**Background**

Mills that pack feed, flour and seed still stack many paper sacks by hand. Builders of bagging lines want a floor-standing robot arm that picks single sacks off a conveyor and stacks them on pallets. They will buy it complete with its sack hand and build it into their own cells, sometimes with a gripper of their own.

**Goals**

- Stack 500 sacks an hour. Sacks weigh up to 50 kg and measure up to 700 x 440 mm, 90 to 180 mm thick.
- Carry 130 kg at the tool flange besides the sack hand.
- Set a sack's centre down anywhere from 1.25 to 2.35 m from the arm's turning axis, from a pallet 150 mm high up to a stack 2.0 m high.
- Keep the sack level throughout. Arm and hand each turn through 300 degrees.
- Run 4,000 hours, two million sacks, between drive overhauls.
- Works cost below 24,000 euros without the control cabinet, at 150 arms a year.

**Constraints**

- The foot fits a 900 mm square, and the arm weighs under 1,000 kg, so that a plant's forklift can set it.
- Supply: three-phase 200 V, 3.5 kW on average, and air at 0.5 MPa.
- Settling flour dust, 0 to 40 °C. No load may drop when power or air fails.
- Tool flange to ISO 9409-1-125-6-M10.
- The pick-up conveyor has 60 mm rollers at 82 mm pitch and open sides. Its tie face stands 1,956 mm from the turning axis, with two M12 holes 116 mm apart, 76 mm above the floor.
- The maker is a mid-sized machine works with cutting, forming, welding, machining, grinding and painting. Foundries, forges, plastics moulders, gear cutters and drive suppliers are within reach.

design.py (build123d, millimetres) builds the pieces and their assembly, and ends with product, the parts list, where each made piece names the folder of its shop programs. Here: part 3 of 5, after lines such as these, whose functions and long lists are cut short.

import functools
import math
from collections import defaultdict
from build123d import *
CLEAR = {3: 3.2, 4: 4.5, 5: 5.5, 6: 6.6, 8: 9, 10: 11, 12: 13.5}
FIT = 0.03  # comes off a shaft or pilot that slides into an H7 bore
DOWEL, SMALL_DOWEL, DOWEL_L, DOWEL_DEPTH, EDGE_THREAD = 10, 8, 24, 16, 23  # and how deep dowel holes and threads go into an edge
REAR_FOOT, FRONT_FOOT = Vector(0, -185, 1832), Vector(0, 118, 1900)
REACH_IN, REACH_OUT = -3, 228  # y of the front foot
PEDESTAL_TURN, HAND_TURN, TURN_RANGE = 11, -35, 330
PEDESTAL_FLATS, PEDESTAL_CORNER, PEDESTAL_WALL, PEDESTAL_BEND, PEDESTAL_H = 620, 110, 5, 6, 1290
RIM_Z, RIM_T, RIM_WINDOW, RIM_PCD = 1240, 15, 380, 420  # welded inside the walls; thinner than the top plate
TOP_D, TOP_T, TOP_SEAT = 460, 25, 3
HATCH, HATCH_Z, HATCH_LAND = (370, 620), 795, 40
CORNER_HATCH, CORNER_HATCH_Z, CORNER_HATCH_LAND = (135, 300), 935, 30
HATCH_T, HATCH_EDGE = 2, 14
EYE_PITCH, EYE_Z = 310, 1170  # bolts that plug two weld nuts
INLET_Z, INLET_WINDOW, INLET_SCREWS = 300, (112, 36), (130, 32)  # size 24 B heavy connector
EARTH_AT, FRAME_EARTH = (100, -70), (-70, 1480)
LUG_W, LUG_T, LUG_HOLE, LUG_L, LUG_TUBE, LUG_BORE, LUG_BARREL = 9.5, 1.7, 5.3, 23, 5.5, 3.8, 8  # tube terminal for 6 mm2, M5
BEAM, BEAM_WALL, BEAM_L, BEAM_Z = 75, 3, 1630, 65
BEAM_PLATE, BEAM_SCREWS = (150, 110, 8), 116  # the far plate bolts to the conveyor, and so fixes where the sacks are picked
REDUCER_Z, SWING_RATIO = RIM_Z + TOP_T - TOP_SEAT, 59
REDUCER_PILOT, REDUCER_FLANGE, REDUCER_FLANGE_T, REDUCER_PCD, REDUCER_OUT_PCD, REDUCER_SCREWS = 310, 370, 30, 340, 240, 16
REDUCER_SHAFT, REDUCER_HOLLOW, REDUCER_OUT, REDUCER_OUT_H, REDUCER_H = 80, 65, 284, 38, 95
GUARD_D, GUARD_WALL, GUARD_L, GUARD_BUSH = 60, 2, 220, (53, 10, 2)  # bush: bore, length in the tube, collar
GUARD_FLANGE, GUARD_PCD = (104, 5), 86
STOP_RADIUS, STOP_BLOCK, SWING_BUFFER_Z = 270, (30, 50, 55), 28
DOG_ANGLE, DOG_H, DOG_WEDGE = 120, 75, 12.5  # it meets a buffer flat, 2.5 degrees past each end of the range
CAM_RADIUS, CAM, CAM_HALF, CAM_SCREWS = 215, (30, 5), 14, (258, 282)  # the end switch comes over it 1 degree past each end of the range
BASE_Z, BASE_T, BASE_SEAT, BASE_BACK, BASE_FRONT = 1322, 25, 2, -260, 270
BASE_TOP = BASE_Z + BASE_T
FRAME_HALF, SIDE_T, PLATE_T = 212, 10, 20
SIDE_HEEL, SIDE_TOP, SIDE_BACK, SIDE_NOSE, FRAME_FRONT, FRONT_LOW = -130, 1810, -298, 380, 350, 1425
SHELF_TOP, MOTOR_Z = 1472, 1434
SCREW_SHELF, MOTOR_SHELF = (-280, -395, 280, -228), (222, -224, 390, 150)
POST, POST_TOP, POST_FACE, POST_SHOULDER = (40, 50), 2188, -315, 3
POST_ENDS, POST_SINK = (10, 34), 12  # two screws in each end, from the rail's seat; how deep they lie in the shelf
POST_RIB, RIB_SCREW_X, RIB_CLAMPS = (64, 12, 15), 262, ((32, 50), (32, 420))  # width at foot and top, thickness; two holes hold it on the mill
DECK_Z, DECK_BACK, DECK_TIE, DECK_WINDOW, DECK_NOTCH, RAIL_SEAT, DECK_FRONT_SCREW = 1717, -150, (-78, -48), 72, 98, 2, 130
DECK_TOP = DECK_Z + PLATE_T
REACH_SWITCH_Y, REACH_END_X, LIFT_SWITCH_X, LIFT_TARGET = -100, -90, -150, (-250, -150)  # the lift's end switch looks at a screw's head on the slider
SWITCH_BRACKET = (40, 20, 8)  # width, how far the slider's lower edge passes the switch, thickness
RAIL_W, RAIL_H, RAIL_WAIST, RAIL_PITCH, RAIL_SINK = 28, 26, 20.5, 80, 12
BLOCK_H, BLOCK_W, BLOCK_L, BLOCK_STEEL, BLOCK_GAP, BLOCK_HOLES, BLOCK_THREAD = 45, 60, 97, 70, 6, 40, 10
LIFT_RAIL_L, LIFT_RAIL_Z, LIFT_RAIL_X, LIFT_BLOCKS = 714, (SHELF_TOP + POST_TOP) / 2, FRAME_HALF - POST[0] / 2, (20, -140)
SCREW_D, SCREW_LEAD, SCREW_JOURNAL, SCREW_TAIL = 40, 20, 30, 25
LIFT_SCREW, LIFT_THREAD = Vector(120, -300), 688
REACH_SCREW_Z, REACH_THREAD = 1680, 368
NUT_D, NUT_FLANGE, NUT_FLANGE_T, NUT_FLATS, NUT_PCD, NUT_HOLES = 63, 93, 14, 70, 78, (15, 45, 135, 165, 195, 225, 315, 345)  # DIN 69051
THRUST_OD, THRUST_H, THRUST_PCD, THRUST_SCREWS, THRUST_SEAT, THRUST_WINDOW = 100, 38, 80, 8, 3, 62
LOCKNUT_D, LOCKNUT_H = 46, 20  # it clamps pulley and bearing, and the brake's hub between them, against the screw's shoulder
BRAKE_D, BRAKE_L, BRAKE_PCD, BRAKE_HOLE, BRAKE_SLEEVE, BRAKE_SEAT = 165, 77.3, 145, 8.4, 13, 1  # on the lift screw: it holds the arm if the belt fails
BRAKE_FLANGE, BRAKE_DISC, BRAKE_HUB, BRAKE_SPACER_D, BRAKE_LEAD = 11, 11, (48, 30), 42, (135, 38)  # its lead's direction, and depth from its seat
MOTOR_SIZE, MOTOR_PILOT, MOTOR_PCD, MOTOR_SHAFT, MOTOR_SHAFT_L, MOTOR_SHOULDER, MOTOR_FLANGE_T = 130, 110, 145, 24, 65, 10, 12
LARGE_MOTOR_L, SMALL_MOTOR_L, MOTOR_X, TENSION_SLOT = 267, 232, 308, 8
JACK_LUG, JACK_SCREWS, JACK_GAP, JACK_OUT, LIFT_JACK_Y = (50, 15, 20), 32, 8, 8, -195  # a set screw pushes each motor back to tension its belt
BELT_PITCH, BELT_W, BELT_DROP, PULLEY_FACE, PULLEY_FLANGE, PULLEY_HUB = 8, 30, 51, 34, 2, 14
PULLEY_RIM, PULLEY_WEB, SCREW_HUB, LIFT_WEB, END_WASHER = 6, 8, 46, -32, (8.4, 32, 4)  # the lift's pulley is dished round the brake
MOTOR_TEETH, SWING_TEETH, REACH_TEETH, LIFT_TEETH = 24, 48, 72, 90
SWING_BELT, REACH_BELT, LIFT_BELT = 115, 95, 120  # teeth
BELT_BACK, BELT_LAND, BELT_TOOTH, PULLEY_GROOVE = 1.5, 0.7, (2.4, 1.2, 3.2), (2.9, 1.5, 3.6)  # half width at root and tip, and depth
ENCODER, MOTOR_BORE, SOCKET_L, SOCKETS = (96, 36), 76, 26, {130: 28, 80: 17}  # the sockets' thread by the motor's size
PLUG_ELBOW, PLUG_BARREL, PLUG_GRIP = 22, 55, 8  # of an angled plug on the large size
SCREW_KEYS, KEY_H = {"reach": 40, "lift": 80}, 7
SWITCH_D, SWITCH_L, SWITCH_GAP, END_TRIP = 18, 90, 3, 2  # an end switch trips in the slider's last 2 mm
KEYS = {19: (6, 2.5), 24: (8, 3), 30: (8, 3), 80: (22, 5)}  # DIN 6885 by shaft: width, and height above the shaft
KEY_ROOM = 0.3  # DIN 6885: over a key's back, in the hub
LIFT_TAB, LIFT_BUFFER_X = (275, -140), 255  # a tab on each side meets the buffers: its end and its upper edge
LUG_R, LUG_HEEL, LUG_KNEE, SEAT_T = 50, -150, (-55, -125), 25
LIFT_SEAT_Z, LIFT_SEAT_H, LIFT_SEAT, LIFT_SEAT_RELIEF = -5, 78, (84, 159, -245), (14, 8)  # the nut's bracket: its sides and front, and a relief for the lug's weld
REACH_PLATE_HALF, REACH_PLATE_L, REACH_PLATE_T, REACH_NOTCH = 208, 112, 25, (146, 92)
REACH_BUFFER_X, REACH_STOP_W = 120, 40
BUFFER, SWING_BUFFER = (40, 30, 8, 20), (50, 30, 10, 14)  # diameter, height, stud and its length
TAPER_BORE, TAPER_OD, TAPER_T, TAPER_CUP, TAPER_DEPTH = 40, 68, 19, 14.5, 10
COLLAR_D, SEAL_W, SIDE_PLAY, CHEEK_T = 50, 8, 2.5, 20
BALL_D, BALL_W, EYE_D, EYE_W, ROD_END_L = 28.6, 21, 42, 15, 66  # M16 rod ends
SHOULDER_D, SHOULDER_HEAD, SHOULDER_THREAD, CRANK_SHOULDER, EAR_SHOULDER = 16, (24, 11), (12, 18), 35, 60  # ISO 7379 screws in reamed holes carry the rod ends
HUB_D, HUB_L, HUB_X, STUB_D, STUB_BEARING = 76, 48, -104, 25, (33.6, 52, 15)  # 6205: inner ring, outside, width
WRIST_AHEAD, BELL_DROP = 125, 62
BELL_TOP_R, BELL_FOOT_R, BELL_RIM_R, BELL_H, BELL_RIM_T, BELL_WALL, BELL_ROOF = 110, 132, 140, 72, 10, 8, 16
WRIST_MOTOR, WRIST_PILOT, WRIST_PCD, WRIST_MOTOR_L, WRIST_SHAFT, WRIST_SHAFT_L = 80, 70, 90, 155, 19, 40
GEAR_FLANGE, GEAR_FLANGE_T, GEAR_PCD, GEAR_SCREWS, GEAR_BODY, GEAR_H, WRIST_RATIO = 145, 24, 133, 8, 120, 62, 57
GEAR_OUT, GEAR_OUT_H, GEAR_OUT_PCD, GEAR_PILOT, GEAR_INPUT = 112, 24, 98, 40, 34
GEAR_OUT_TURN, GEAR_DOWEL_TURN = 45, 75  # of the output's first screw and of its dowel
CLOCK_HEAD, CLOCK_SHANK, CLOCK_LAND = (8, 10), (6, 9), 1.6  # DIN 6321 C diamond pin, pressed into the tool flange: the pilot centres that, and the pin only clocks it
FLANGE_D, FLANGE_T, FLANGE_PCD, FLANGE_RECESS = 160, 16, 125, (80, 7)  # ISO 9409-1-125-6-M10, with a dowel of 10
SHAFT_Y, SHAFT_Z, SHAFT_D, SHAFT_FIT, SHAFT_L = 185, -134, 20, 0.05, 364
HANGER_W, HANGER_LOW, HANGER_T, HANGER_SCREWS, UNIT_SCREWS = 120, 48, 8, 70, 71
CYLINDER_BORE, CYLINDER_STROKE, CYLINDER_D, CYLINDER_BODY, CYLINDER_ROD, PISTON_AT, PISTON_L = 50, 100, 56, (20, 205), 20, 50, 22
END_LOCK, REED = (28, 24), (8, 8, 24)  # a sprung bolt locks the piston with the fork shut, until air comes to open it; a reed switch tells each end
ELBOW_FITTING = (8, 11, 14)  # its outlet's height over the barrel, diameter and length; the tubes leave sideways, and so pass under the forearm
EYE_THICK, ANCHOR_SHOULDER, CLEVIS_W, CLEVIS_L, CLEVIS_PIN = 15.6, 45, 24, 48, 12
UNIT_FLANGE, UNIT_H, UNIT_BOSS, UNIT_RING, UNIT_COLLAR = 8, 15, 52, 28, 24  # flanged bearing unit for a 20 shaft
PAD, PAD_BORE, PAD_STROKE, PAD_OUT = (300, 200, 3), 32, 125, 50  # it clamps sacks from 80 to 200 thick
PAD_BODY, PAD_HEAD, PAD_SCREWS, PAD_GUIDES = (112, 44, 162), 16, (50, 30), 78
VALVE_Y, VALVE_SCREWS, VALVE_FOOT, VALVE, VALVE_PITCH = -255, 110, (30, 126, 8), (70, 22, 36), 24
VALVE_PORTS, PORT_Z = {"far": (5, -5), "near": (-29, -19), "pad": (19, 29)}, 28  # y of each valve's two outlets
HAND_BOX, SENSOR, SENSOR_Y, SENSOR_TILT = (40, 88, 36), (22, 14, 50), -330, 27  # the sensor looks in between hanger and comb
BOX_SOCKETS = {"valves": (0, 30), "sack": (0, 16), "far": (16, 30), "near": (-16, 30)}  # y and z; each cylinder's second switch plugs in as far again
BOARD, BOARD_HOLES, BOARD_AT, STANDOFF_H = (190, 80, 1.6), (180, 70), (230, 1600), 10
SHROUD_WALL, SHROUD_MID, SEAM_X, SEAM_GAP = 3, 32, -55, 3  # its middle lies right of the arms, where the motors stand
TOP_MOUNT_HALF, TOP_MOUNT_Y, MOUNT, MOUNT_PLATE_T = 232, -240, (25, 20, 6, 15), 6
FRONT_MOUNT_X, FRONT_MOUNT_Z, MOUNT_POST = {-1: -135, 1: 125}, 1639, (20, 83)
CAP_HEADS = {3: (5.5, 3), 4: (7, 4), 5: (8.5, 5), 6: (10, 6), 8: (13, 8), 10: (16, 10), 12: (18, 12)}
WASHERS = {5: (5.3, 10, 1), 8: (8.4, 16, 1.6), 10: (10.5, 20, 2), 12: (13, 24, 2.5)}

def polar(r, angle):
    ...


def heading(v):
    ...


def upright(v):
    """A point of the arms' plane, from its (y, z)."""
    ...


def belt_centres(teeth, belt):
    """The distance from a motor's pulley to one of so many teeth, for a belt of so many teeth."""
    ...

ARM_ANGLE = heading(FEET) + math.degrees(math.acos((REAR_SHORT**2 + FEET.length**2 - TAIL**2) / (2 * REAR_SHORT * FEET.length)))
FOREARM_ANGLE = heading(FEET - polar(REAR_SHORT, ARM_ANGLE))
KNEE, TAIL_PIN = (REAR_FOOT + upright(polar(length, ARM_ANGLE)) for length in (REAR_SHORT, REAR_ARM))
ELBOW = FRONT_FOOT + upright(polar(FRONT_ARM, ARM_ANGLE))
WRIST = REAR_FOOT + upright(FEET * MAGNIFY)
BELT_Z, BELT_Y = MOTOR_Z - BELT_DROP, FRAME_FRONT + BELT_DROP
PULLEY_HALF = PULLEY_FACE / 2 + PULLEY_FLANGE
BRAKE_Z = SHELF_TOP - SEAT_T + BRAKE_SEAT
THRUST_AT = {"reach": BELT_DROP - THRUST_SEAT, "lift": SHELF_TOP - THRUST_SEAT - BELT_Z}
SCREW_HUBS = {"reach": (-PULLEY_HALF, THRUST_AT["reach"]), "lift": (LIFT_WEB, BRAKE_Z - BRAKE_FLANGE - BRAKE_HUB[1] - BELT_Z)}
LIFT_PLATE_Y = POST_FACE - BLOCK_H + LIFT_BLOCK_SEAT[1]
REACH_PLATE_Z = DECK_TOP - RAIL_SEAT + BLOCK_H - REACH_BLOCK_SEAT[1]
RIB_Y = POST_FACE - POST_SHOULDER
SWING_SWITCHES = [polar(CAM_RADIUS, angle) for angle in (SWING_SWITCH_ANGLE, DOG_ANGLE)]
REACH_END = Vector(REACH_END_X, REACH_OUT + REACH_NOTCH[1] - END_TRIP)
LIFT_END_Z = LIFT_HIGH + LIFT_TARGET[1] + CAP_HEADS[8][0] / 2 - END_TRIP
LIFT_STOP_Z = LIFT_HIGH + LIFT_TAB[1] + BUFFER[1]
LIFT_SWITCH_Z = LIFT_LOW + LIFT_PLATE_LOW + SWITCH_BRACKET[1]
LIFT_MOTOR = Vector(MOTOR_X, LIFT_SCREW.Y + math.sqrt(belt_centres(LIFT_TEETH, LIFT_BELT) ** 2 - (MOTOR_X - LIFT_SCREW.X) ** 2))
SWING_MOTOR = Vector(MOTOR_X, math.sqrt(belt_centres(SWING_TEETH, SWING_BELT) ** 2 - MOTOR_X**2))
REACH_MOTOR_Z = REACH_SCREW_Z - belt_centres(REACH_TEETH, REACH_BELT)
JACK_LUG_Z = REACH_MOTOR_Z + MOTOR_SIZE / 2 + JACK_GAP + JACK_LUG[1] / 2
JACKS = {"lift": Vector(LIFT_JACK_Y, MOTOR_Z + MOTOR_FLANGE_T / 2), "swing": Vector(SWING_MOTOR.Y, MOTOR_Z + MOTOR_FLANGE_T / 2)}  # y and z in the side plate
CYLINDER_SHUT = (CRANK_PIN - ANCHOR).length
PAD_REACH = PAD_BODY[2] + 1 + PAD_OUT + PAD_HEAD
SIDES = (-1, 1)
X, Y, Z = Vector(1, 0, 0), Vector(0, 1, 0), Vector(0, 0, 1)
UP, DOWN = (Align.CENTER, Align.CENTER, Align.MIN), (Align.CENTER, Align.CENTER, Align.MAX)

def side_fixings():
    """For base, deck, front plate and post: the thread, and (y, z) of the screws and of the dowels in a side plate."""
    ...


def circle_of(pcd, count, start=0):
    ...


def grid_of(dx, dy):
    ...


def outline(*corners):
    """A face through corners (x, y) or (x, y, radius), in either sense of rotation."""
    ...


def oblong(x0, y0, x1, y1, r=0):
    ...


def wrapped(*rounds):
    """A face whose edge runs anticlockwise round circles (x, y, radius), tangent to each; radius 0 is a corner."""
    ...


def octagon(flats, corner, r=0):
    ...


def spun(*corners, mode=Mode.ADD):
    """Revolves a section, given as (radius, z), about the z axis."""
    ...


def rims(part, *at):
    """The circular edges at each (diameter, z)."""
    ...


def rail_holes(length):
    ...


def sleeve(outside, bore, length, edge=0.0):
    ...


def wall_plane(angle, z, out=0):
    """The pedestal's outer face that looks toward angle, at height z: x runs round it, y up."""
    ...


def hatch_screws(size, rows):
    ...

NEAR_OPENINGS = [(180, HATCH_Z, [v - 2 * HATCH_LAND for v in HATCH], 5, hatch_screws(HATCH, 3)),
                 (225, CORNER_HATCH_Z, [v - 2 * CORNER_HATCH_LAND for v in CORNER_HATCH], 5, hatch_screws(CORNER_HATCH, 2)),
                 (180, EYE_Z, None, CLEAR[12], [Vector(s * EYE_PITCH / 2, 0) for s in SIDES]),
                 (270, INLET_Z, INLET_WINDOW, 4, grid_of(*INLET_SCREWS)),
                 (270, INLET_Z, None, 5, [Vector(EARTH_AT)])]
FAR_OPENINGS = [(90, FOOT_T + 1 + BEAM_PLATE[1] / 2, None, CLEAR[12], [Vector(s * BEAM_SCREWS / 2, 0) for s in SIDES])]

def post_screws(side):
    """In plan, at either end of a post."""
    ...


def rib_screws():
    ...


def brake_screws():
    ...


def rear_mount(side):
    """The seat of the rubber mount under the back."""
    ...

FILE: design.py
def make_taper_cone():
    """The inner ring, with its rollers and cage as one cone."""
    with BuildPart() as cone:
        spun((TAPER_BORE / 2, 0), (23.5, 0), (23.5, 1.5), (28.53, 1.5), (31.76, TAPER_CUP), (26.5, 16), (26.5, TAPER_T), (TAPER_BORE / 2 + 1, TAPER_T), (TAPER_BORE / 2, TAPER_T - 1))
    return cone.part


def make_lip_seal():
    """Its back lies on z = 0."""
    r, out = COLLAR_D / 2, TAPER_OD / 2
    with BuildPart() as seal:
        spun((r + 1.8, 0), (out, 0), (out, -SEAL_W), (out - 2.4, -SEAL_W), (out - 2.4, -2.2), (r + 2.8, -2.2), (r + 2.8, -7.6), (r + 1.8, -7.6), (r, -5.8))
    return seal.part


def make_bearing_inner_ring(rim, outside, width):
    return sleeve(rim, STUB_D, width)


def make_bearing_outer_ring(rim, outside, width):
    return sleeve(outside, rim + 0.1, width, 0.3)


def make_thrust_outer_ring():
    with BuildPart() as ring:
        spun((25.05, 0), (THRUST_OD / 2, 0), (THRUST_OD / 2, THRUST_H), (25.05, THRUST_H), (25.05, 25), (29.05, THRUST_H / 2), (25.05, 13))
        with Locations(*circle_of(THRUST_PCD, THRUST_SCREWS, 180 / THRUST_SCREWS)):
            Hole(CLEAR[8] / 2)
    return ring.part


def make_thrust_inner_ring():
    with BuildPart() as ring:
        spun((SCREW_JOURNAL / 2, 0), (25, 0), (25, 13), (29, THRUST_H / 2), (25, 25), (25, THRUST_H), (SCREW_JOURNAL / 2, THRUST_H))
    return ring.part


def make_screw_locknut():
    with BuildPart() as nut:
        Cylinder(LOCKNUT_D / 2, LOCKNUT_H, align=UP)
        Hole(SCREW_JOURNAL / 2)
        with PolarLocations(LOCKNUT_D / 2, 4):
            Box(4, 5, LOCKNUT_H, align=UP, mode=Mode.SUBTRACT)
    return nut.part


def rail_section(play):
    w, n, h = RAIL_W / 2 + play, RAIL_WAIST / 2 + play, RAIL_H
    half = [(w, -play), (w, 0.45 * h), (n, 0.58 * h), (n, 0.68 * h), (w, 0.8 * h), (w, h + play)]
    return Plane.YZ * outline(*half, *[(-y, z) for y, z in half[::-1]])


def make_guide_rail(length):
    with BuildPart() as rail:
        extrude(rail_section(0), length / 2, both=True)
        with Locations(*[(x, 0, RAIL_H) for x in rail_holes(length)]):
            CounterBoreHole(CLEAR[8] / 2, 7, RAIL_SINK)
    return rail.part


def make_guide_block():
    with BuildPart() as block:
        with Locations((0, 0, BLOCK_GAP)):
            Box(BLOCK_STEEL, BLOCK_W, BLOCK_H - BLOCK_GAP, align=UP)
            Box(BLOCK_L, BLOCK_W - 2, BLOCK_H - BLOCK_GAP - 2, align=UP)
        extrude(rail_section(0.05), BLOCK_L / 2, both=True, mode=Mode.SUBTRACT)
        with Locations((0, 0, BLOCK_H)), Locations(*grid_of(BLOCK_HOLES, BLOCK_HOLES)):
            Hole(4, BLOCK_THREAD)
    return block.part


def make_rod_end():
    """The ball's bore runs along z, the stud along x."""
    with BuildPart() as eye:
        Cylinder(EYE_D / 2, EYE_W)
        fillet(eye.edges().filter_by(GeomType.CIRCLE), 2)
        with BuildSketch(Plane.YZ.offset(EYE_D / 2 - 3)):
            Circle(8)
        extrude(amount=ROD_END_L - EYE_D / 2 + 3)
        Sphere(BALL_D / 2 + FIT, mode=Mode.SUBTRACT)
    return eye.part


def make_rod_end_ball():
    with BuildPart() as ball:
        Sphere(BALL_D / 2)
        Box(BALL_D, BALL_D, BALL_W, mode=Mode.INTERSECT)
        Hole(8)
    return ball.part


def make_unit_housing():
    with BuildPart() as housing:
        extrude(wrapped((UNIT_SCREWS / 2, 0, 9.5), (0, 0, UNIT_BOSS / 2), (-UNIT_SCREWS / 2, 0, 9.5), (0, 0, UNIT_BOSS / 2)), UNIT_FLANGE)
        Cylinder(UNIT_BOSS / 2 - 1, UNIT_H, align=UP)
        Hole(UNIT_RING / 2 + 0.05)
        with GridLocations(UNIT_SCREWS, 0, 2, 1):
            Hole(CLEAR[8] / 2)
    return housing.part


def make_unit_ring():
    with BuildPart() as ring:
        with Locations((0, 0, 1)):
            Cylinder(UNIT_RING / 2, UNIT_COLLAR - 1, align=UP)
        Hole(SHAFT_D / 2)
        with Locations(Plane((0, -UNIT_RING / 2, UNIT_COLLAR - 4.5), z_dir=(0, -1, 0))):
            Hole(2.5, UNIT_RING / 2)
    return ring.part


# ---------------------------------------------------------------- Drives
# A motor's brake and encoder lie within its case, and a reducer's discs and bearings within its housing


def key(d, z0, z1, room=0.0, mode=Mode.ADD):
    """A parallel key toward +x on a shaft of diameter d, or its keyway. They bear on their flanks, h9 in JS9, and leave room over the key's back."""
    width, height = KEYS[d]
    extrude(Pos(0, 0, z0) * oblong(d / 2 - height, -width / 2, d / 2 + height + room, width / 2), z1 - z0, mode=mode)


def motor_case(size, pilot, pcd, hole, shaft, length):
    """Its flange seats on z = 0. The encoder's cap ends it, and the sockets for power and encoder look toward +y."""
    k = size / MOTOR_SIZE
    encoder, cap = (v * k for v in ENCODER)
    with BuildPart() as case:
        extrude(octagon(size, 0.05 * size), MOTOR_FLANGE_T * k)
        extrude(octagon(size - 2, 0.3 * size, 6), length - cap)
        spun((0, -3), (pilot / 2 - FIT, -3), (pilot / 2 - FIT, 0), (encoder / 2, 0), (encoder / 2, length, 5), (0, length))
        for z, radius in motor_sockets(size, length):
            with Locations(Plane((0, 0, z), z_dir=(0, 1, 0))):
                Cylinder(SOCKETS[size] / 2, radius, align=UP)
                with Locations((0, 0, radius)):
                    Hole(7 * k, 4)
        spun((0, -3), (shaft / 2 + 0.05, -3), (shaft / 2 + 0.05, 20), (MOTOR_BORE * k / 2, 20), (MOTOR_BORE * k / 2, length - cap - 20), (shaft / 2 + 0.05, length - cap - 20), (shaft / 2 + 0.05, length - cap), (0, length - cap), mode=Mode.SUBTRACT)
        with Locations(*circle_of(pcd, 4, 45)):
            Hole(CLEAR[hole] / 2)
    return case.part


def motor_sockets(size, length):
    """Height and reach of the power socket and the encoder's."""
    k = size / MOTOR_SIZE
    return (length - (ENCODER[1] + 24) * k, size / 2 + SOCKET_L * k), (length - ENCODER[1] * k / 2 - 2 * k, (ENCODER[0] / 2 + SOCKET_L) * k)


def motor_rotor(size, shaft, out, length):
    k = size / MOTOR_SIZE
    core, top = MOTOR_BORE * k / 2 - 0.5, length - ENCODER[1] * k
    with BuildPart() as rotor:
        spun((0, -out), (shaft / 2 - 1, -out), (shaft / 2 - FIT / 2, 1 - out), (shaft / 2 - FIT / 2, 20.1), (core, 20.1), (core, top - 20.1), (shaft / 2 - FIT / 2, top - 20.1), (shaft / 2 - FIT / 2, top - 1), (0, top - 1))
        key(shaft, 3 - out, -0.35 * out)
    return rotor.part


def make_axis_motor(length):
    return motor_case(MOTOR_SIZE, MOTOR_PILOT, MOTOR_PCD, 8, MOTOR_SHAFT, length)


def make_axis_rotor(length):
    """A screw in the shaft's end draws the pulley against a shoulder."""
    blank = motor_rotor(MOTOR_SIZE, MOTOR_SHAFT, MOTOR_SHAFT_L, length)
    with BuildPart() as rotor:
        add(blank)
        with Locations((0, 0, -MOTOR_SHOULDER)):
            Cylinder(MOTOR_SHAFT / 2 + 4, MOTOR_SHOULDER - 3.5, align=UP)
        with Locations(Plane.YX.offset(MOTOR_SHAFT_L)):
            Hole(4, 19)
    return rotor.part


def make_motor_plug(size):
    """Angled and keyed. z runs out from its socket's face, which its nut reaches over, and the lead leaves toward +x."""
    k, r = size / MOTOR_SIZE, SOCKETS[size] / 2
    with BuildPart() as plug:
        spun((r, -PLUG_GRIP * k), (r + 3 * k, -PLUG_GRIP * k), (r + 3 * k, 6 * k), (r - k, 6 * k), (r - k, (PLUG_ELBOW + 13) * k, 4 * k), (0, (PLUG_ELBOW + 13) * k), (0, 0), (r, 0))
        with Locations(Plane((0, 0, PLUG_ELBOW * k), z_dir=X)):
            Cylinder(11 * k, PLUG_BARREL * k, align=UP)
            with Locations((0, 0, PLUG_BARREL * k)):
                Hole(6.6 * k, 4)
    return plug.part


def make_wrist_motor():
    return motor_case(WRIST_MOTOR, WRIST_PILOT, WRIST_PCD, 6, WRIST_SHAFT, WRIST_MOTOR_L)


def make_wrist_rotor():
    return motor_rotor(WRIST_MOTOR, WRIST_SHAFT, WRIST_SHAFT_L, WRIST_MOTOR_L)

def pitch_radius(teeth):
    return teeth * BELT_PITCH / math.tau


def hub_radius(bore):
    return bore / 2 + KEYS[bore][1] + 8


def tip_radius(teeth):
    return pitch_radius(teeth) - BELT_LAND - 0.05


def toothed(teeth):
    """A pulley's section, with a groove toward +x."""
    tips, (mouth, floor, depth) = tip_radius(teeth), PULLEY_GROOVE
    land = math.sqrt(tips**2 - mouth**2)
    rim = [Vector(r, w).rotate(Axis.Z, 360 * k / teeth) for k in range(teeth) for r, w in ((land, -mouth), (tips - depth, -floor), (tips - depth, floor), (land, mouth))]
    return outline(*[(p.X, p.Y) for p in rim])


def flanged_pulley(teeth, bore, flanges, hub, end):
    """About the middle of its teeth, with the keyway toward +x; the hub, of that radius, ends at z = end."""
    with BuildPart() as pulley:
        extrude(toothed(teeth), PULLEY_FACE / 2, both=True)
        with Locations(*[(0, 0, s * (PULLEY_FACE + PULLEY_FLANGE) / 2) for s in flanges]):
            Cylinder(tip_radius(teeth) + 4, PULLEY_FLANGE)
        Cylinder(hub, end, align=UP)
        Hole(bore / 2)
        key(bore, -PULLEY_HALF, end, KEY_ROOM, Mode.SUBTRACT)
    return pulley.part


def make_motor_pulley():
    """Only the motors' pulleys have two flanges, so that each belt slides onto its large pulley from the side."""
    return flanged_pulley(MOTOR_TEETH, MOTOR_SHAFT, SIDES, hub_radius(MOTOR_SHAFT), BELT_DROP - MOTOR_SHOULDER)


def make_swing_pulley():
    hub = hub_radius(REDUCER_SHAFT)
    blank = flanged_pulley(SWING_TEETH, REDUCER_SHAFT, [-1], hub, PULLEY_HALF + PULLEY_HUB)
    with BuildPart() as pulley:
        add(blank)
        with Locations(Plane((0, hub, PULLEY_HALF + PULLEY_HUB / 2), z_dir=Y)):
            Hole(3, hub)
    return pulley.part


def make_screw_pulley(axis, teeth):
    """About the belt's middle: a rim, a web at its outer side, and a long hub toward the bearing."""
    (low, high), hollow = SCREW_HUBS[axis], round(tip_radius(teeth) - PULLEY_GROOVE[2] - PULLEY_RIM)
    with BuildPart() as pulley:
        extrude(Pos(0, 0, low) * toothed(teeth), PULLEY_HALF - low)
        with Locations((0, 0, PULLEY_HALF)):
            Hole(hollow, PULLEY_HALF - low - PULLEY_WEB)
        with Locations((0, 0, low)):
            Cylinder(SCREW_HUB / 2, high - low, align=UP)
        with Locations(*circle_of(hollow + SCREW_HUB / 2 + 4, 3, 60)):
            Hole(0.24 * hollow)
        Hole(SCREW_JOURNAL / 2)
        key(SCREW_JOURNAL, low, high, KEY_ROOM, Mode.SUBTRACT)
    return pulley.part


def belt_path(teeth, belt, s):
    """The point s along a belt's pitch line, clockwise from where it leaves the motor's pulley, and the direction outward there."""
    small, large, centres = pitch_radius(MOTOR_TEETH), pitch_radius(teeth), belt_centres(teeth, belt)
    lean = math.asin((large - small) / centres)
    run, wrap, top = centres * math.cos(lean), large * (math.pi + 2 * lean), 90 + math.degrees(lean)
    if s < run:
        return polar(small, top) + polar(s, top - 90), top
    if s < run + wrap:
        out = top - math.degrees((s - run) / large)
        return Vector(centres, 0) + polar(large, out), out
    if s < 2 * run + wrap:
        return Vector(centres, 0) + polar(large, -top) + polar(s - run - wrap, -top - 90), -top
    out = -top - math.degrees((s - 2 * run - wrap) / small)
    return polar(small, out), out


def make_belt(teeth, belt):
    """About the motor's axis, with the driven pulley toward +x."""
    root, tip, depth = BELT_TOOTH
    stations = [(belt_path(teeth, belt, (k + 0.5) * BELT_PITCH + u), h) for k in range(belt) for u, h in ((-root, 0), (-tip, depth), (tip, depth), (root, 0))]
    inside = [at - polar(BELT_LAND + h, out) for (at, out), h in stations]
    with BuildPart() as loop:
        with BuildSketch():
            add(wrapped((0, 0, pitch_radius(MOTOR_TEETH) + BELT_BACK), (belt_centres(teeth, belt), 0, pitch_radius(teeth) + BELT_BACK)))
            add(outline(*[(p.X, p.Y) for p in inside]), mode=Mode.SUBTRACT)
        extrude(amount=BELT_W / 2, both=True)
    return loop.part


def key_seat(axis):
    """The floor of a screw's keyway, which ends 4 short of the locknut: z runs outward."""
    return Plane((SCREW_JOURNAL / 2 + KEYS[SCREW_JOURNAL][1] - KEY_H, 0, SCREW_HUBS[axis][0] + 4 + SCREW_KEYS[axis] / 2), x_dir=Z, z_dir=X)


def make_ball_screw(axis, thread, tail=False):
    """z runs from its belt's middle."""
    # The right-hand ball track is drawn as a ring groove at each turn
    r, end, shoulder = SCREW_D / 2, SCREW_HUBS[axis][0] - LOCKNUT_H - 2, THRUST_AT[axis] + THRUST_H
    journal, stub, top = (SCREW_JOURNAL - FIT) / 2, (SCREW_TAIL - FIT) / 2, shoulder + thread
    track = [p for k in range(1, int(thread // SCREW_LEAD)) for z in [shoulder + k * SCREW_LEAD] for p in ((r, z - 3.5), (r - 2.8, z - 1.2), (r - 2.8, z + 1.2), (r, z + 3.5))]
    far = [(stub, top), (stub, top + 12), (11.95, top + 12), (11.95, top + 13.3), (stub, top + 13.3), (stub, top + 17), (0, top + 17)] if tail else [(0, top)]
    with BuildPart() as screw:
        spun((0, end), (journal - 1, end), (journal, end + 1), (journal, shoulder), (r, shoulder), *track, (r, top - 2), (r - 2, top), *far)
        with BuildSketch(key_seat(axis)):
            SlotOverall(SCREW_KEYS[axis], KEYS[SCREW_JOURNAL][0])
        extrude(amount=KEY_H, mode=Mode.SUBTRACT)
    return screw.part


def make_screw_key(axis):
    with BuildPart() as parallel_key:
        with BuildSketch():
            SlotOverall(SCREW_KEYS[axis], KEYS[SCREW_JOURNAL][0])
        extrude(amount=KEY_H)
    return parallel_key.part


def make_screw_brake():
    """z runs down from its seat: flange, room for the disc, and the armature with its coil, on three sleeves."""
    with BuildPart() as brake:
        Cylinder(BRAKE_D / 2, BRAKE_L, align=UP)
        chamfer(rims(brake, (BRAKE_D, BRAKE_L)), 1.5)
        with Locations((0, 0, BRAKE_FLANGE)):
            Cylinder(BRAKE_D / 2, BRAKE_DISC, align=UP, mode=Mode.SUBTRACT)
        with Locations(*[(p.X, -p.Y) for p in brake_screws()]):
            Cylinder(BRAKE_SLEEVE / 2, 2 * BRAKE_FLANGE + BRAKE_DISC, align=UP)
            Hole(BRAKE_HOLE / 2)
        Hole(BRAKE_HUB[0] / 2 + 0.5)
        with Locations(Plane(polar(BRAKE_D / 2, -BRAKE_LEAD[0]) + Z * BRAKE_LEAD[1], z_dir=polar(1, -BRAKE_LEAD[0]))):
            Hole(3.1, 4)
    return brake.part


def make_screw_brake_disc():
    """With its hub, and drawn released."""
    with BuildPart() as disc:
        with Locations((0, 0, BRAKE_FLANGE)):
            Cylinder(BRAKE_HUB[0] / 2, BRAKE_HUB[1], align=UP)
        with Locations((0, 0, BRAKE_FLANGE + BRAKE_DISC / 2)):
            Cylinder((BRAKE_PCD - BRAKE_SLEEVE) / 2 - 1, BRAKE_DISC - 0.5)
        Hole(SCREW_JOURNAL / 2)
        key(SCREW_JOURNAL, 0, BRAKE_L, KEY_ROOM, Mode.SUBTRACT)
    return disc.part


def make_ball_nut(length):
    """Its flange seats on z = 0, and its body hangs below."""
    with BuildPart() as nut:
        with BuildSketch():
            Circle(NUT_FLANGE / 2)
            Rectangle(NUT_FLANGE, NUT_FLATS, mode=Mode.INTERSECT)
        extrude(amount=NUT_FLANGE_T)
        Cylinder((NUT_D - FIT) / 2, length - NUT_FLANGE_T, align=DOWN)
        Hole(SCREW_D / 2 + 0.05)
        with Locations(*[polar(NUT_PCD / 2, a) for a in NUT_HOLES]):
            Hole(CLEAR[8] / 2)
    return nut.part


def make_swing_reducer_housing():
    """z runs from the face of the output, as in its other two parts. The base plate lies on its flange."""
    seat, body, room = BASE_Z + BASE_SEAT - REDUCER_Z, (REDUCER_PILOT - FIT) / 2, REDUCER_OUT / 2 + 0.05
    with BuildPart() as housing:
        spun((room, 8), (body - 1, 8), (body, 9), (body, seat - REDUCER_FLANGE_T), (REDUCER_FLANGE / 2, seat - REDUCER_FLANGE_T), (REDUCER_FLANGE / 2, seat), (body, seat), (body, REDUCER_H - 10),
             (body - 10, REDUCER_H), (REDUCER_SHAFT / 2 + 0.05, REDUCER_H), (REDUCER_SHAFT / 2 + 0.05, REDUCER_OUT_H + 0.1), (room, REDUCER_OUT_H + 0.1))
        with Locations(*circle_of(REDUCER_PCD, REDUCER_SCREWS, 180 / REDUCER_SCREWS)):
            Hole(6)
    return housing.part


def make_swing_reducer_output():
    with BuildPart() as output:
        Cylinder(REDUCER_OUT / 2, REDUCER_OUT_H, align=UP)
        Hole(REDUCER_HOLLOW / 2)
        chamfer(rims(output, (REDUCER_OUT, 0)), 0.6)
        with Locations(Plane.YX), Locations(*circle_of(REDUCER_OUT_PCD, REDUCER_SCREWS)):
            Hole(6, 27)
    return output.part


def make_swing_reducer_input():
    r, shoulder, top = (REDUCER_SHAFT - FIT) / 2, BELT_Z - PULLEY_HALF - REDUCER_Z, BELT_Z + PULLEY_HALF + PULLEY_HUB + 4 - REDUCER_Z
    with BuildPart() as shaft:
        spun((REDUCER_HOLLOW / 2, REDUCER_OUT_H + 0.1), (r, REDUCER_OUT_H + 0.1), (r, REDUCER_H + 0.1), (r + 8, REDUCER_H + 0.1), (r + 8, shoulder), (r, shoulder), (r, top - 1), (r - 1, top), (REDUCER_HOLLOW / 2, top))
        key(REDUCER_SHAFT, shoulder + 4, top - 8)
    return shaft.part


def make_wrist_reducer_housing():
    """z runs down from its flange's seat, as in its other two parts."""
    room, floor, bore = GEAR_OUT / 2 + 0.05, GEAR_H - GEAR_OUT_H - 0.1, GEAR_INPUT / 2 + 0.05
    with BuildPart() as housing:
        spun((bore, -4), ((WRIST_PILOT - FIT) / 2, -4), ((WRIST_PILOT - FIT) / 2, 0), (GEAR_FLANGE / 2, 0), (GEAR_FLANGE / 2, GEAR_FLANGE_T), (GEAR_BODY / 2, GEAR_FLANGE_T), (GEAR_BODY / 2, GEAR_H - 4), (room, GEAR_H - 4), (room, floor), (bore, floor))
        with Locations(*circle_of(GEAR_PCD, GEAR_SCREWS, 180 / GEAR_SCREWS)):
            Hole(CLEAR[6] / 2)
    return housing.part


def make_wrist_reducer_output():
    with BuildPart() as output:
        with Locations((0, 0, GEAR_H)):
            Cylinder(GEAR_OUT / 2, GEAR_OUT_H, align=DOWN)
            Hole(GEAR_PILOT / 2, 6)
            with Locations(*circle_of(GEAR_OUT_PCD, 6, GEAR_OUT_TURN)):
                Hole(4, 16)
            with Locations(polar(GEAR_OUT_PCD / 2, GEAR_DOWEL_TURN)):
                Hole(CLOCK_HEAD[0] / 2, CLOCK_HEAD[1] + 0.5)
    return output.part


def make_wrist_reducer_input():
    with BuildPart() as shaft:
        spun((WRIST_SHAFT / 2, -4), (GEAR_INPUT / 2, -4), (GEAR_INPUT / 2, GEAR_H - GEAR_OUT_H - 0.1), (WRIST_SHAFT / 2, GEAR_H - GEAR_OUT_H - 0.1))
        key(WRIST_SHAFT, -4, GEAR_H, KEY_ROOM, Mode.SUBTRACT)
    return shaft.part


# ---------------------------------------------------------------- Air and electrics


def make_fork_cylinder():
    """Along z from its rear eye, whose bore runs along x."""
    (back, nose), r, room = CYLINDER_BODY, CYLINDER_D / 2, PISTON_AT + PISTON_L + CYLINDER_STROKE
    with BuildPart() as cylinder:
        spun((0, back), (r + 1, back), (r + 1, PISTON_AT - 5), (r, PISTON_AT - 5), (r, room + 5), (r + 1, room + 5), (r + 1, nose - 12), (13, nose - 12), (13, nose), (CYLINDER_ROD / 2 + 0.05, nose),
             (CYLINDER_ROD / 2 + 0.05, room), (CYLINDER_BORE / 2, room), (CYLINDER_BORE / 2, PISTON_AT), (0, PISTON_AT))
        extrude(Plane.YZ * wrapped((0, 0, SHOULDER_D), (SHOULDER_D, back + 1, 0), (-SHOULDER_D, back + 1, 0)), EYE_THICK / 2, both=True)
        with Locations(Plane.YZ):
            Hole(SHOULDER_D / 2)
        with Locations(Plane((0, 0, cylinder_ports()[0]), z_dir=-Y)):
            Cylinder(END_LOCK[0] / 2, r + END_LOCK[1], align=UP)
        with Locations(*[(r + REED[0] / 2 - 1, 0, z) for z in reed_places()]):
            Box(*REED)
        with Locations(*[Plane((0, 0, z), z_dir=(0, 1, 0)) for z in cylinder_ports()]):  # push-in elbows
            with Locations((0, 0, r - 2)):
                Cylinder(6, 16, align=UP)
        with Locations(*[Plane((0, r + ELBOW_FITTING[0], z), z_dir=X) for z in cylinder_ports()]):
            Cylinder(ELBOW_FITTING[1] / 2, ELBOW_FITTING[2], align=UP)
    return cylinder.part


def reed_places():
    """Over the piston with the fork shut, and open."""
    return PISTON_AT + PISTON_L / 2, PISTON_AT + PISTON_L / 2 + CYLINDER_STROKE


def cylinder_ports():
    return PISTON_AT - 15, PISTON_AT + PISTON_L + CYLINDER_STROKE + 13


def make_fork_piston():
    """With its rod and clevis."""
    root, r = CYLINDER_SHUT - CLEVIS_L, CYLINDER_BORE / 2 - 0.05
    with BuildPart() as piston:
        spun((0, PISTON_AT), (r, PISTON_AT), (r, PISTON_AT + PISTON_L), (CYLINDER_ROD / 2, PISTON_AT + PISTON_L), (CYLINDER_ROD / 2, root), (0, root))
        extrude(Plane.YZ * wrapped((0, CYLINDER_SHUT, CLEVIS_W / 2), (-CLEVIS_W / 2, root, 0), (CLEVIS_W / 2, root, 0)), CLEVIS_W / 2, both=True)
        with Locations((0, 0, root + CLEVIS_L / 6)):
            Box(CLEVIS_W / 2, 2 * CLEVIS_W, 2 * CLEVIS_L, align=UP, mode=Mode.SUBTRACT)
        with Locations(Plane((0, 0, CYLINDER_SHUT), z_dir=(1, 0, 0))):
            Hole(CLEVIS_PIN / 2)
    return piston.part


def pad_rods():
    return [(0, 7), *[(s * PAD_GUIDES / 2, 8) for s in SIDES]]


def pad_bore():
    """Where the piston's room begins and ends."""
    nose = PAD_BODY[2] - 10
    return nose - PISTON_L - PAD_STROKE, nose


def make_pad_cylinder():
    """z runs down from its seat; the piston's rod lies between two guide rods."""
    with BuildPart() as body:
        Box(*PAD_BODY, align=UP)
        chamfer(body.edges().filter_by(Axis.Z), 2)
        with Locations((0, 0, PAD_BODY[2])), Locations(*[(x, 0) for x, r in pad_rods() if x]):
            Hole(8.05, PAD_BODY[2] - 4)
        top, nose = pad_bore()
        spun((0, top), (PAD_BORE / 2, top), (PAD_BORE / 2, nose), (7.05, nose), (7.05, PAD_BODY[2]), (0, PAD_BODY[2]), mode=Mode.SUBTRACT)
        with Locations(Plane.YX), Locations(*grid_of(*PAD_SCREWS[::-1])):
            Hole(3, 14)
    return body.part


def make_pad_piston():
    head, piston = PAD_REACH - PAD_HEAD, pad_bore()[0] + PISTON_L + PAD_OUT
    with BuildPart() as slide:
        with Locations((0, 0, head)):
            Box(PAD_BODY[0] - 4, PAD_BODY[1], PAD_HEAD, align=UP)
        for x, r in pad_rods():
            with Locations((x, 0, head)):
                Cylinder(r, head - piston + PISTON_L, align=DOWN)
        with Locations((0, 0, piston)):
            Cylinder(PAD_BORE / 2 - 0.05, PISTON_L, align=DOWN)
        with Locations((0, 0, head + PAD_HEAD)), Locations(*grid_of(*PAD_SCREWS)):
            Hole(3, 12)
    return slide.part


def on_foot(boxes, sockets):
    """A unit of boxes (y, size) on a foot that two screws hold on a rail; sockets are places on its sides."""
    with BuildPart() as unit:
        Box(*VALVE_FOOT, align=UP)
        for y, size in boxes:
            with Locations((0, y, VALVE_FOOT[2])):
                Box(*size, align=UP)
        chamfer(unit.edges().group_by(Axis.Z)[-1], 2)
        with GridLocations(0, VALVE_SCREWS, 1, 2):
            Hole(CLEAR[6] / 2)
        with Locations(*[Plane(p, z_dir=(p[0], 0, 0)) for p in sockets]):
            Hole(3.1, 6)
    return unit.part


def make_valve_block():
    outlets = [(VALVE[0] / 2, y, PORT_Z - 8 * (name == "pad")) for name, pair in VALVE_PORTS.items() for y in pair]
    return on_foot([(k * VALVE_PITCH, VALVE) for k in (-1, 0, 1)], [*outlets, (VALVE[0] / 2, VALVE_PITCH, PORT_Z + 8)])


def make_hand_box():
    sockets = [*BOX_SOCKETS.values(), *[(2 * y, z) for y, z in BOX_SOCKETS.values() if y]]
    return on_foot([(0, HAND_BOX)], [(-HAND_BOX[0] / 2, y, z) for y, z in sockets])


def make_sack_sensor():
    """About its screw; it hangs toward -y and looks that way."""
    w, t, h = SENSOR
    with BuildPart() as sensor:
        extrude(oblong(-w / 2, -h, w / 2, 10, 2), 4)
        extrude(oblong(-w / 2, -h, w / 2, -12, 2), t)
        Hole(CLEAR[6] / 2)
        with Locations((0, -30, t)):  # socket
            Hole(2.1, 6)
    return sensor.part


def make_home_switch():
    """Its sensing face lies on z = 0."""
    with BuildPart() as switch:
        spun((0, 0), (SWITCH_D / 2 - 0.5, 0), (SWITCH_D / 2, 0.5), (SWITCH_D / 2, SWITCH_L - 10), (6, SWITCH_L - 10), (6, SWITCH_L), (0, SWITCH_L))
    return switch.part


def make_inlet():
    """The hood of the controller's lead plugs in from +z."""
    (w, h), (across, up) = INLET_WINDOW, INLET_SCREWS
    with BuildPart() as inlet:
        extrude(oblong(-across / 2 - 5, -up / 2 - 6, across / 2 + 5, up / 2 + 6, 4), 4)
        extrude(oblong(-w / 2 - 4, -h / 2 - 3.5, w / 2 + 4, h / 2 + 3.5, 5), 28)
        extrude(oblong(4 - w / 2, 1 - h / 2, w / 2 - 4, h / 2 - 1, 3), -16)
        extrude(Pos(0, 0, 28) * oblong(-w / 2, -h / 2, w / 2, h / 2, 3), -10, mode=Mode.SUBTRACT)
        with Locations(*grid_of(across, up)):
            Hole(CLEAR[4] / 2)
    return inlet.part


# ---------------------------------------------------------------- Where each copy stands, and the order of assembly

PLACES, BODIES, JOINS, COUPLES = defaultdict(list), defaultdict(list), [], []
OVER, REARWARD = Rot(180, 0, 0), Vector(0, -750, 0)
UPRIGHT_MOTOR = (12, X * 8, Z * 90)  # its way out of the shelf, with its socket past the side plate


def frame(origin, x_dir, z_dir):
    return Location(Plane(origin, x_dir=x_dir, z_dir=z_dir))


def link(at, angle=0, x=0):
    """In the arms' plane: x runs along the link, z to the right."""
    return Pos(x, at.Y, at.Z) * Rot(angle, 0, 0) * Location(Plane.YZ)


def spread(at, points, z=0):
    return [at * Pos(p.X, p.Y, z) for p in points]


def put(piece, body, *places):
    """Enters copies of a piece on a body, and gives their names."""
    names = [f"{piece}-{len(PLACES[piece]) + k + 1}" for k in range(len(places))]
    PLACES[piece] += places
    BODIES[body] += names
    return names


def join(how, first, *others):
    JOINS.extend([copy, first[0], how] for copies in others for copy in copies)


def step(copies, way, travel, *further):
    """way is a direction, or a place along whose z the copies come; further moves lead on out of the frame."""
    way = Plane(way).z_dir if isinstance(way, Location) else way
    if further:
        return {"put": copies, "path": [[round(v, 3) for v in move] for move in (way * travel, *further)]}
    return {"put": copies, "from": [round(v, 6) for v in way], "travel": travel}


def fit(piece, body, places, travel, *further):
    """Copies that all come along their own z."""
    return step(put(piece, body, *places), places[0], travel, *further)


def screws(piece, body, places, *further):
    return fit(piece, body, places, int(piece.split("x")[-1]) + 5, *further)


def group(name, first, steps, *way_out):
    return [{"group": name, "steps": [{"put": first}, *steps]}, step(["@" + name], *way_out)]


def welded(piece, body, place, way, travel, *to):
    copy = put(piece, body, place)
    for other in to:
        join("weld", other, copy)
    return copy, step(copy, way, travel)


def dowels(piece, body, places, *into):
    placed = fit(piece, body, places, DOWEL_L + 5)
    for other in into:
        join("press", other, placed["put"])
    return placed


PEDESTAL = Rot(0, 0, PEDESTAL_TURN)
REAR, FRONT = link(REAR_FOOT, ARM_ANGLE), link(FRONT_FOOT, ARM_ANGLE)
FORE, SHORT = link(ELBOW, FOREARM_ANGLE), link(KNEE, FOREARM_ANGLE)
BELL = Pos(0, WRIST.Y + WRIST_AHEAD, WRIST.Z - BELL_DROP)
HAND = BELL * Pos(0, 0, -BELL_ROOF - GEAR_H - FLANGE_T) * Rot(0, 0, HAND_TURN)
HAND_SIDES = {"far": HAND, "near": HAND * Rot(0, 0, 180)}
LIFT_DRIVE = Pos(LIFT_MOTOR + Z * BELT_Z) * Rot(0, 0, heading(LIFT_SCREW - LIFT_MOTOR))
SWING_DRIVE = Pos(SWING_MOTOR + Z * BELT_Z) * Rot(0, 0, heading(-SWING_MOTOR))
REACH_DRIVE = frame((0, BELT_Y, REACH_MOTOR_Z), Z, -Y)
MOTORS = {"lift": Pos(LIFT_MOTOR + Z * MOTOR_Z) * Rot(0, 0, 90), "swing": Pos(SWING_MOTOR + Z * MOTOR_Z) * Rot(0, 0, 90), "reach": frame((0, FRAME_FRONT, REACH_MOTOR_Z), Z, -Y), "wrist": BELL}
# Each motor's size and length, and the ways in which the leads leave its power plug and its encoder's
MOTOR_KINDS = {"lift": (MOTOR_SIZE, LARGE_MOTOR_L, (-Z, Y)), "swing": (MOTOR_SIZE, SMALL_MOTOR_L, (-Z, -Y)), "reach": (MOTOR_SIZE, SMALL_MOTOR_L, (Z, Z)), "wrist": (WRIST_MOTOR, WRIST_MOTOR_L, (X, Z))}
PLUGS = {axis: [frame((MOTORS[axis] * Pos(0, reach, z)).position, way, Plane(MOTORS[axis]).y_dir) for (z, reach), way in zip(motor_sockets(size, length), ways)] for axis, (size, length, ways) in MOTOR_KINDS.items()}
BRAKE = Pos(LIFT_SCREW + Z * BRAKE_Z) * OVER
LIFT_BACK, LIFT_BRACKET = frame((0, LIFT_PLATE_Y, REAR_FOOT.Z), X, -Y), Pos(LIFT_SCREW + Z * (REAR_FOOT.Z + LIFT_SEAT_Z))
# Each switch's sensing face, and a point of the face that its nut bears on
SWITCHES = {name: (Pos(at + Z * (RIM_Z + STOP_BLOCK[2] + CAM[1] + SWITCH_GAP)), Z * BASE_TOP) for name, at in zip(("swing", "swing end"), SWING_SWITCHES)} | {
    "reach": (frame((-REACH_PLATE_HALF - SWITCH_GAP, REACH_SWITCH_Y, REACH_PLATE_Z + PLATE_T / 2), Y, -X), X * (-FRAME_HALF - SIDE_T)),
    "reach end": (Pos(REACH_END + Z * (REACH_PLATE_Z - SWITCH_GAP)) * OVER, Z * DECK_Z),
    "lift": (frame((LIFT_SWITCH_X, LIFT_PLATE_Y - PLATE_T - SWITCH_GAP, LIFT_SWITCH_Z), X, -Y), Y * (SCREW_SHELF[1] - SWITCH_BRACKET[2])),
    "lift end": (frame((LIFT_TARGET[0], LIFT_PLATE_Y + CAP_HEADS[8][1] + SWITCH_GAP, LIFT_END_Z), X, Y), Y * (RIB_Y + POST_RIB[2]))}
BOARD_PLACE = frame((-FRAME_HALF - SIDE_T - STANDOFF_H, *BOARD_AT), -Y, -X)


def on_wall(angle, z, out=0):
    return PEDESTAL * Location(wall_plane(angle, z, out))


EARTHS = {"ground": on_wall(270, INLET_Z) * frame((*EARTH_AT, -PEDESTAL_WALL), Y, -Z), "turret": frame((-FRAME_HALF - SIDE_T, *FRAME_EARTH), Z, -X)}


def earth_steps(body):
    palm = EARTHS[body] * Pos(0, 0, LUG_T)
    return [fit("Earth lug", body, [EARTHS[body]], 10), fit("Washer M5", body, [palm], 10), screws("Button screw M5x8", body, [palm * Pos(0, 0, WASHERS[5][2])])]


def pedestal_steps():
    """The top plate takes the guard tube on the bench, and is screwed to the welded pedestal."""
    foot = put("Foot plate", "ground", PEDESTAL)
    near, first = welded("Near wall", "ground", PEDESTAL, Z, 30, foot)
    far, second = welded("Far wall", "ground", PEDESTAL, Z, PEDESTAL_H, foot, near)
    rim, third = welded("Top rim", "ground", PEDESTAL * Pos(0, 0, RIM_Z), Z, 80, near, far)
    nuts = []
    for wall, (angle, z, _, _, holes) in ((near, NEAR_OPENINGS[2]), (far, FAR_OPENINGS[0])):
        nuts.append(fit("Weld nut M12", "ground", [at * OVER for at in spread(on_wall(angle, z), holes, -PEDESTAL_WALL)], 15))
        join("weld", wall, nuts[-1]["put"])
    stop = PEDESTAL * Rot(0, 0, DOG_ANGLE + 90) * Pos(0, STOP_RADIUS, RIM_Z)
    steps = [{"put": foot}, first, second, *nuts, third, welded("Swing stop", "ground", stop, Z, 60, rim)[1]]
    top, under = PEDESTAL * Pos(0, 0, RIM_Z + TOP_T), PEDESTAL * Pos(0, 0, RIM_Z - GUARD_FLANGE[1])
    guard = put("Guard tube", "ground", under)
    parts = [welded("Guard flange", "ground", under, -Z, 20, guard)[1]]
    for end in (under * OVER, under * Pos(0, 0, GUARD_L)):
        parts.append(fit("Guard bush", "ground", [end], 15))
        join("press", guard, parts[-1]["put"])
    parts = group("guard", guard, parts, -Z, GUARD_L + 10) + [screws("Cap screw M5x16", "ground", spread(under * OVER, circle_of(GUARD_PCD, 4, 45)))]
    steps += group("top", put("Top plate", "ground", top), parts, Z, 80) + [screws("Cap screw M12x45", "ground", spread(top, circle_of(RIM_PCD, REDUCER_SCREWS)))]
    steps += [fit("Swing buffer", "ground", [stop * frame((s * STOP_BLOCK[0] / 2, 0, SWING_BUFFER_Z), Y, X * s)], 16, Z * 80) for s in SIDES]
    cam = stop * Pos(0, 0, STOP_BLOCK[2])
    return steps + [fit("Swing cam", "ground", [cam], 20), screws("Button screw M6x16", "ground", [cam * Pos(0, r - STOP_RADIUS, CAM[1]) for r in CAM_SCREWS])]


def pedestal_fittings():
    steps = earth_steps("ground")
    for piece, angle, z, size, rows in (("Hatch cover", 180, HATCH_Z, HATCH, 3), ("Corner cover", 225, CORNER_HATCH_Z, CORNER_HATCH, 2)):
        steps += [fit(piece, "ground", [on_wall(angle, z)], 20), screws("Button screw M5x8", "ground", spread(on_wall(angle, z), hatch_screws(size, rows), HATCH_T))]
    eyes, inlet, tie = [Vector(s * EYE_PITCH / 2, 0) for s in SIDES], on_wall(270, INLET_Z), on_wall(90, FAR_OPENINGS[0][1])
    steps += [fit("Washer M12", "ground", spread(on_wall(180, EYE_Z), eyes), 10), screws("Hex bolt M12x20", "ground", spread(on_wall(180, EYE_Z), eyes, WASHERS[12][2])),
              fit("Inlet", "ground", [inlet], 30), screws("Cap screw M4x10", "ground", spread(inlet, grid_of(*INLET_SCREWS), 4))]
    plate = put("Beam plate", "ground", tie)
    beam, second = welded("Floor beam", "ground", PEDESTAL * frame((0, PEDESTAL_FLATS / 2 + BEAM_PLATE[2], BEAM_Z), Y, Z), tie, 20, plate)
    third = welded("Beam plate", "ground", tie * Pos(0, 0, BEAM_PLATE[2] + BEAM_L), tie, 20, beam)[1]
    return steps + group("floor beam", plate, [second, third], tie, 30) + [
        fit("Washer M12", "ground", spread(tie, FAR_OPENINGS[0][4], BEAM_PLATE[2]), 10), screws("Hex bolt M12x25", "ground", spread(tie, FAR_OPENINGS[0][4], BEAM_PLATE[2] + WASHERS[12][2]), Z * 150)]


def edge_steps(k, part, plates):
    """Screws through the side plates into the edges of one part; once it is aligned, the dowels' holes are reamed through both."""
    thread, holes, pins = side_fixings()[k]
    steps = []
    for s, plate in plates:
        outside = lambda p, depth=0: frame(upright(p) + X * s * (FRAME_HALF + SIDE_T - depth), Y, X * s)
        steps += [screws(f"Cap screw M{thread}x30", "turret", [outside(p) for p in holes]), dowels("Dowel", "turret", [outside(p, DOWEL_L) for p in pins], plate, part)]
    return steps


def post_steps(side, plate):
    """A post is welded to its rib and stop, and milled, before it goes into the frame."""
    post = put("Post", "turret", frame((side * LIFT_RAIL_X, POST_FACE, LIFT_RAIL_Z), Z * side, -Y))
    rib, first = welded("Post rib", "turret", frame((side * FRAME_HALF, RIB_Y + POST_RIB[2] * (side > 0), SHELF_TOP), X * side, -Y * side), X * side, 20, post)
    second = welded("Lift stop", "turret", Pos(side * LIFT_BUFFER_X, LIFT_PLATE_Y - PLATE_T / 2, LIFT_STOP_Z), -Y, 20, rib)[1]
    name = "Left" if side < 0 else "Right"
    return group(f"{name} post".lower(), post, [first, second], -Y, 100) + edge_steps(3, post, [(side, plate)]) + [
        fit(f"{name} mount plate", "turret", [Pos(SHROUD_MID + side * TOP_MOUNT_HALF, TOP_MOUNT_Y, POST_TOP)], 20),
        screws("Cap screw M10x25", "turret", spread(Pos(), post_screws(side), POST_TOP + MOUNT_PLATE_T))]


def shelf_steps():
    shelf, under = put("Screw shelf", "turret", Pos(0, 0, SHELF_TOP)), Pos(0, 0, SHELF_TOP - SEAT_T)
    parts = [welded("Switch bracket", "turret", frame((LIFT_SWITCH_X, SCREW_SHELF[1], LIFT_SWITCH_Z), X, -Y), -Y, 20, shelf)[1]]
    parts += [welded("Mount arm", "turret", link(Vector(0, SCREW_SHELF[1], SHELF_TOP), 0, rear_mount(s).origin.X - PLATE_T / 2), -Y, 20, shelf)[1] for s in SIDES]
    return group("shelf", shelf, parts, -Y, 200) + [screws("Cap screw M10x30", "turret", [at * OVER for s in SIDES for at in spread(under, post_screws(s), POST_SINK)]),
                                                    screws("Cap screw M8x45", "turret", [at * OVER for at in spread(under, rib_screws())])]

def frame_steps():
    """The frame is screwed together on the bench, and takes the reducer and the lift screw there; then it is set on the pedestal."""
    base, face = put("Base plate", "turret", Pos(0, 0, BASE_TOP) * Rot(0, 180, 0)), Pos(0, 0, REDUCER_Z)
    reducer = put("Swing reducer housing", "turret", face) + put("Swing reducer output", "ground", PEDESTAL * face)
    reducer += put("Swing reducer input", "swing input", driven(SWING_DRIVE, SWING_TEETH, SWING_BELT) * Pos(0, 0, REDUCER_Z - BELT_Z))
    steps = [welded("Swing dog", "turret", Rot(0, 0, DOG_ANGLE - 90) * Pos(0, STOP_RADIUS, BASE_Z - DOG_H), -Z, 30, base)[1], step(reducer, -Z, 180),
             screws("Cap screw M12x45", "turret", spread(Pos(), circle_of(REDUCER_PCD, REDUCER_SCREWS, 180 / REDUCER_SCREWS), BASE_TOP))]
    left, right = (put("Side plate", "turret", link(Z * BASE_TOP, 0, x)) for x in (-FRAME_HALF - SIDE_T, FRAME_HALF))
    plates = list(zip(SIDES, (left, right)))
    steps += [step(left, -X, 30), *group("right side", right, [welded("Motor shelf", "turret", Pos(0, 0, MOTOR_Z), X, 30, right)[1]], X, 30), *edge_steps(0, base, plates)]
    front, deck = put("Front plate", "turret", frame((0, FRAME_FRONT, REACH_SCREW_Z), X, -Y)), put("Deck", "turret", Pos(0, 0, DECK_TOP))
    stops = [welded("Reach stop", "turret", frame((s * REACH_BUFFER_X, REACH_IN - REACH_NOTCH[1] - BUFFER[1], REACH_PLATE_Z + PLATE_T / 2), -X, Y), Z, 30, deck)[1] for s in SIDES]
    steps += [step(front, Y, 40), *edge_steps(2, front, plates), *group("deck", deck, stops, Z, 500),
              screws("Cap screw M10x35", "turret", [frame((s * DECK_FRONT_SCREW, FRAME_FRONT + PLATE_T, DECK_Z + PLATE_T / 2), X, Y) for s in SIDES]), *edge_steps(1, deck, plates)]
    posts = [frame((FRONT_MOUNT_X[s], FRAME_FRONT + PLATE_T, FRONT_MOUNT_Z), X, Y) for s in SIDES]
    steps += [fit("Mount post", "turret", posts, 20), screws("Cap screw M6x30", "turret", [at * Pos(0, 0, -PLATE_T) * OVER for at in posts])]
    steps += post_steps(-1, left) + post_steps(1, right) + shelf_steps() + lift_screw_steps()
    return group("frame", base, steps, Z, 220) + [screws("Cap screw M12x45", "ground", spread(PEDESTAL * Pos(0, 0, RIM_Z) * OVER, circle_of(REDUCER_OUT_PCD, REDUCER_SCREWS)))]


def driven(drive, teeth, belt):
    """On the driven axis of a belt drive, turned so that a groove meets the belt's tooth."""
    centres = belt_centres(teeth, belt)
    run = math.sqrt(centres**2 - (pitch_radius(teeth) - pitch_radius(MOTOR_TEETH)) ** 2)
    return drive * Pos(centres, 0, 0) * Rot(0, 0, belt_path(teeth, belt, (math.ceil(run / BELT_PITCH) + 0.5) * BELT_PITCH)[1])


SCREWS = {"reach": driven(REACH_DRIVE, REACH_TEETH, REACH_BELT), "lift": driven(LIFT_DRIVE, LIFT_TEETH, LIFT_BELT)}


def motor_steps(axis, drive, teeth, belt, size, way_out, further=()):
    """The motor goes in with its pulley; its slots let the set screw push it back to tension the belt."""
    seat, turned, body = MOTORS[axis], drive * Rot(0, 0, belt_path(teeth, belt, (belt - 0.5) * BELT_PITCH)[1]), f"{axis} rotor"
    motor = put(f"{size} motor", "turret", seat) + put(f"{size} rotor", body, turned * Pos(0, 0, BELT_DROP))
    pulley, end, holes = put("Motor pulley", body, turned), turned * Pos(0, 0, -PULLEY_HALF) * OVER, circle_of(MOTOR_PCD, 4, 45)
    steps = [step(pulley, end, 60), fit("End washer", body, [end], 10), screws("Thread-locked cap screw M8x25", body, [end * Pos(0, 0, END_WASHER[2])])]
    steps = group(f"{axis} motor", motor, steps, drive, *way_out, *further) + [
        fit("Cap screw M8x45", "turret", spread(seat, holes, MOTOR_FLANGE_T), MOTOR_KINDS[axis][1] + 40, *further),
        fit("Washer M8", "turret", spread(seat * OVER, holes, PLATE_T), 14), fit("Lock nut M8", "turret", spread(seat * OVER, holes, PLATE_T + WASHERS[8][2]), 12)]
    if axis in JACKS:
        return pulley, steps + [screws("Thread-locked set screw M8x35", "turret", [frame(upright(JACKS[axis]) + X * (MOTOR_X - MOTOR_SIZE / 2 - 35), Y, -X)])]
    lug = frame((0, FRAME_FRONT, JACK_LUG_Z), X, -Y)
    return pulley, steps + [fit("Jack lug", "turret", [lug], 20), screws("Cap screw M6x30", "turret", [lug * Pos(s * JACK_SCREWS / 2, 0, JACK_LUG[2]) for s in SIDES]),
                            screws("Thread-locked set screw M8x25", "turret", [frame((0, FRAME_FRONT - JACK_OUT, REACH_MOTOR_Z + MOTOR_SIZE / 2 + 25), X, Z)])]


def plug_steps(axis, *further):
    return fit("Wrist plug" if axis == "wrist" else "Motor plug", "wrist" if axis == "wrist" else "turret", PLUGS[axis], 20, *further)


def belt_step(axis, drive, follows, pulleys):
    belt = put(f"{axis.capitalize()} belt", "turret", drive)
    COUPLES.append({"follows": f"{axis} rotor", "drive": follows, "between": pulleys, "belt": belt[0]})
    return {"put": belt, "in_place": "wound"}  # it is endless: looped over the motor's pulley, it slides onto the large one from its plain side


def swing_drive_steps():
    at = driven(SWING_DRIVE, SWING_TEETH, SWING_BELT)
    wheel = put("Swing pulley", "swing input", at)
    steps = [step(wheel, Z, 160, REARWARD), screws("Thread-locked set screw M6x10", "swing input", [at * frame((0, (REDUCER_SHAFT - FIT) / 2 + 10, PULLEY_HALF + PULLEY_HUB / 2), X, Y)])]
    pulley, motor = motor_steps("swing", SWING_DRIVE, SWING_TEETH, SWING_BELT, "Small", UPRIGHT_MOTOR)
    return steps + motor + [belt_step("swing", SWING_DRIVE, "swing input", pulley + wheel)]
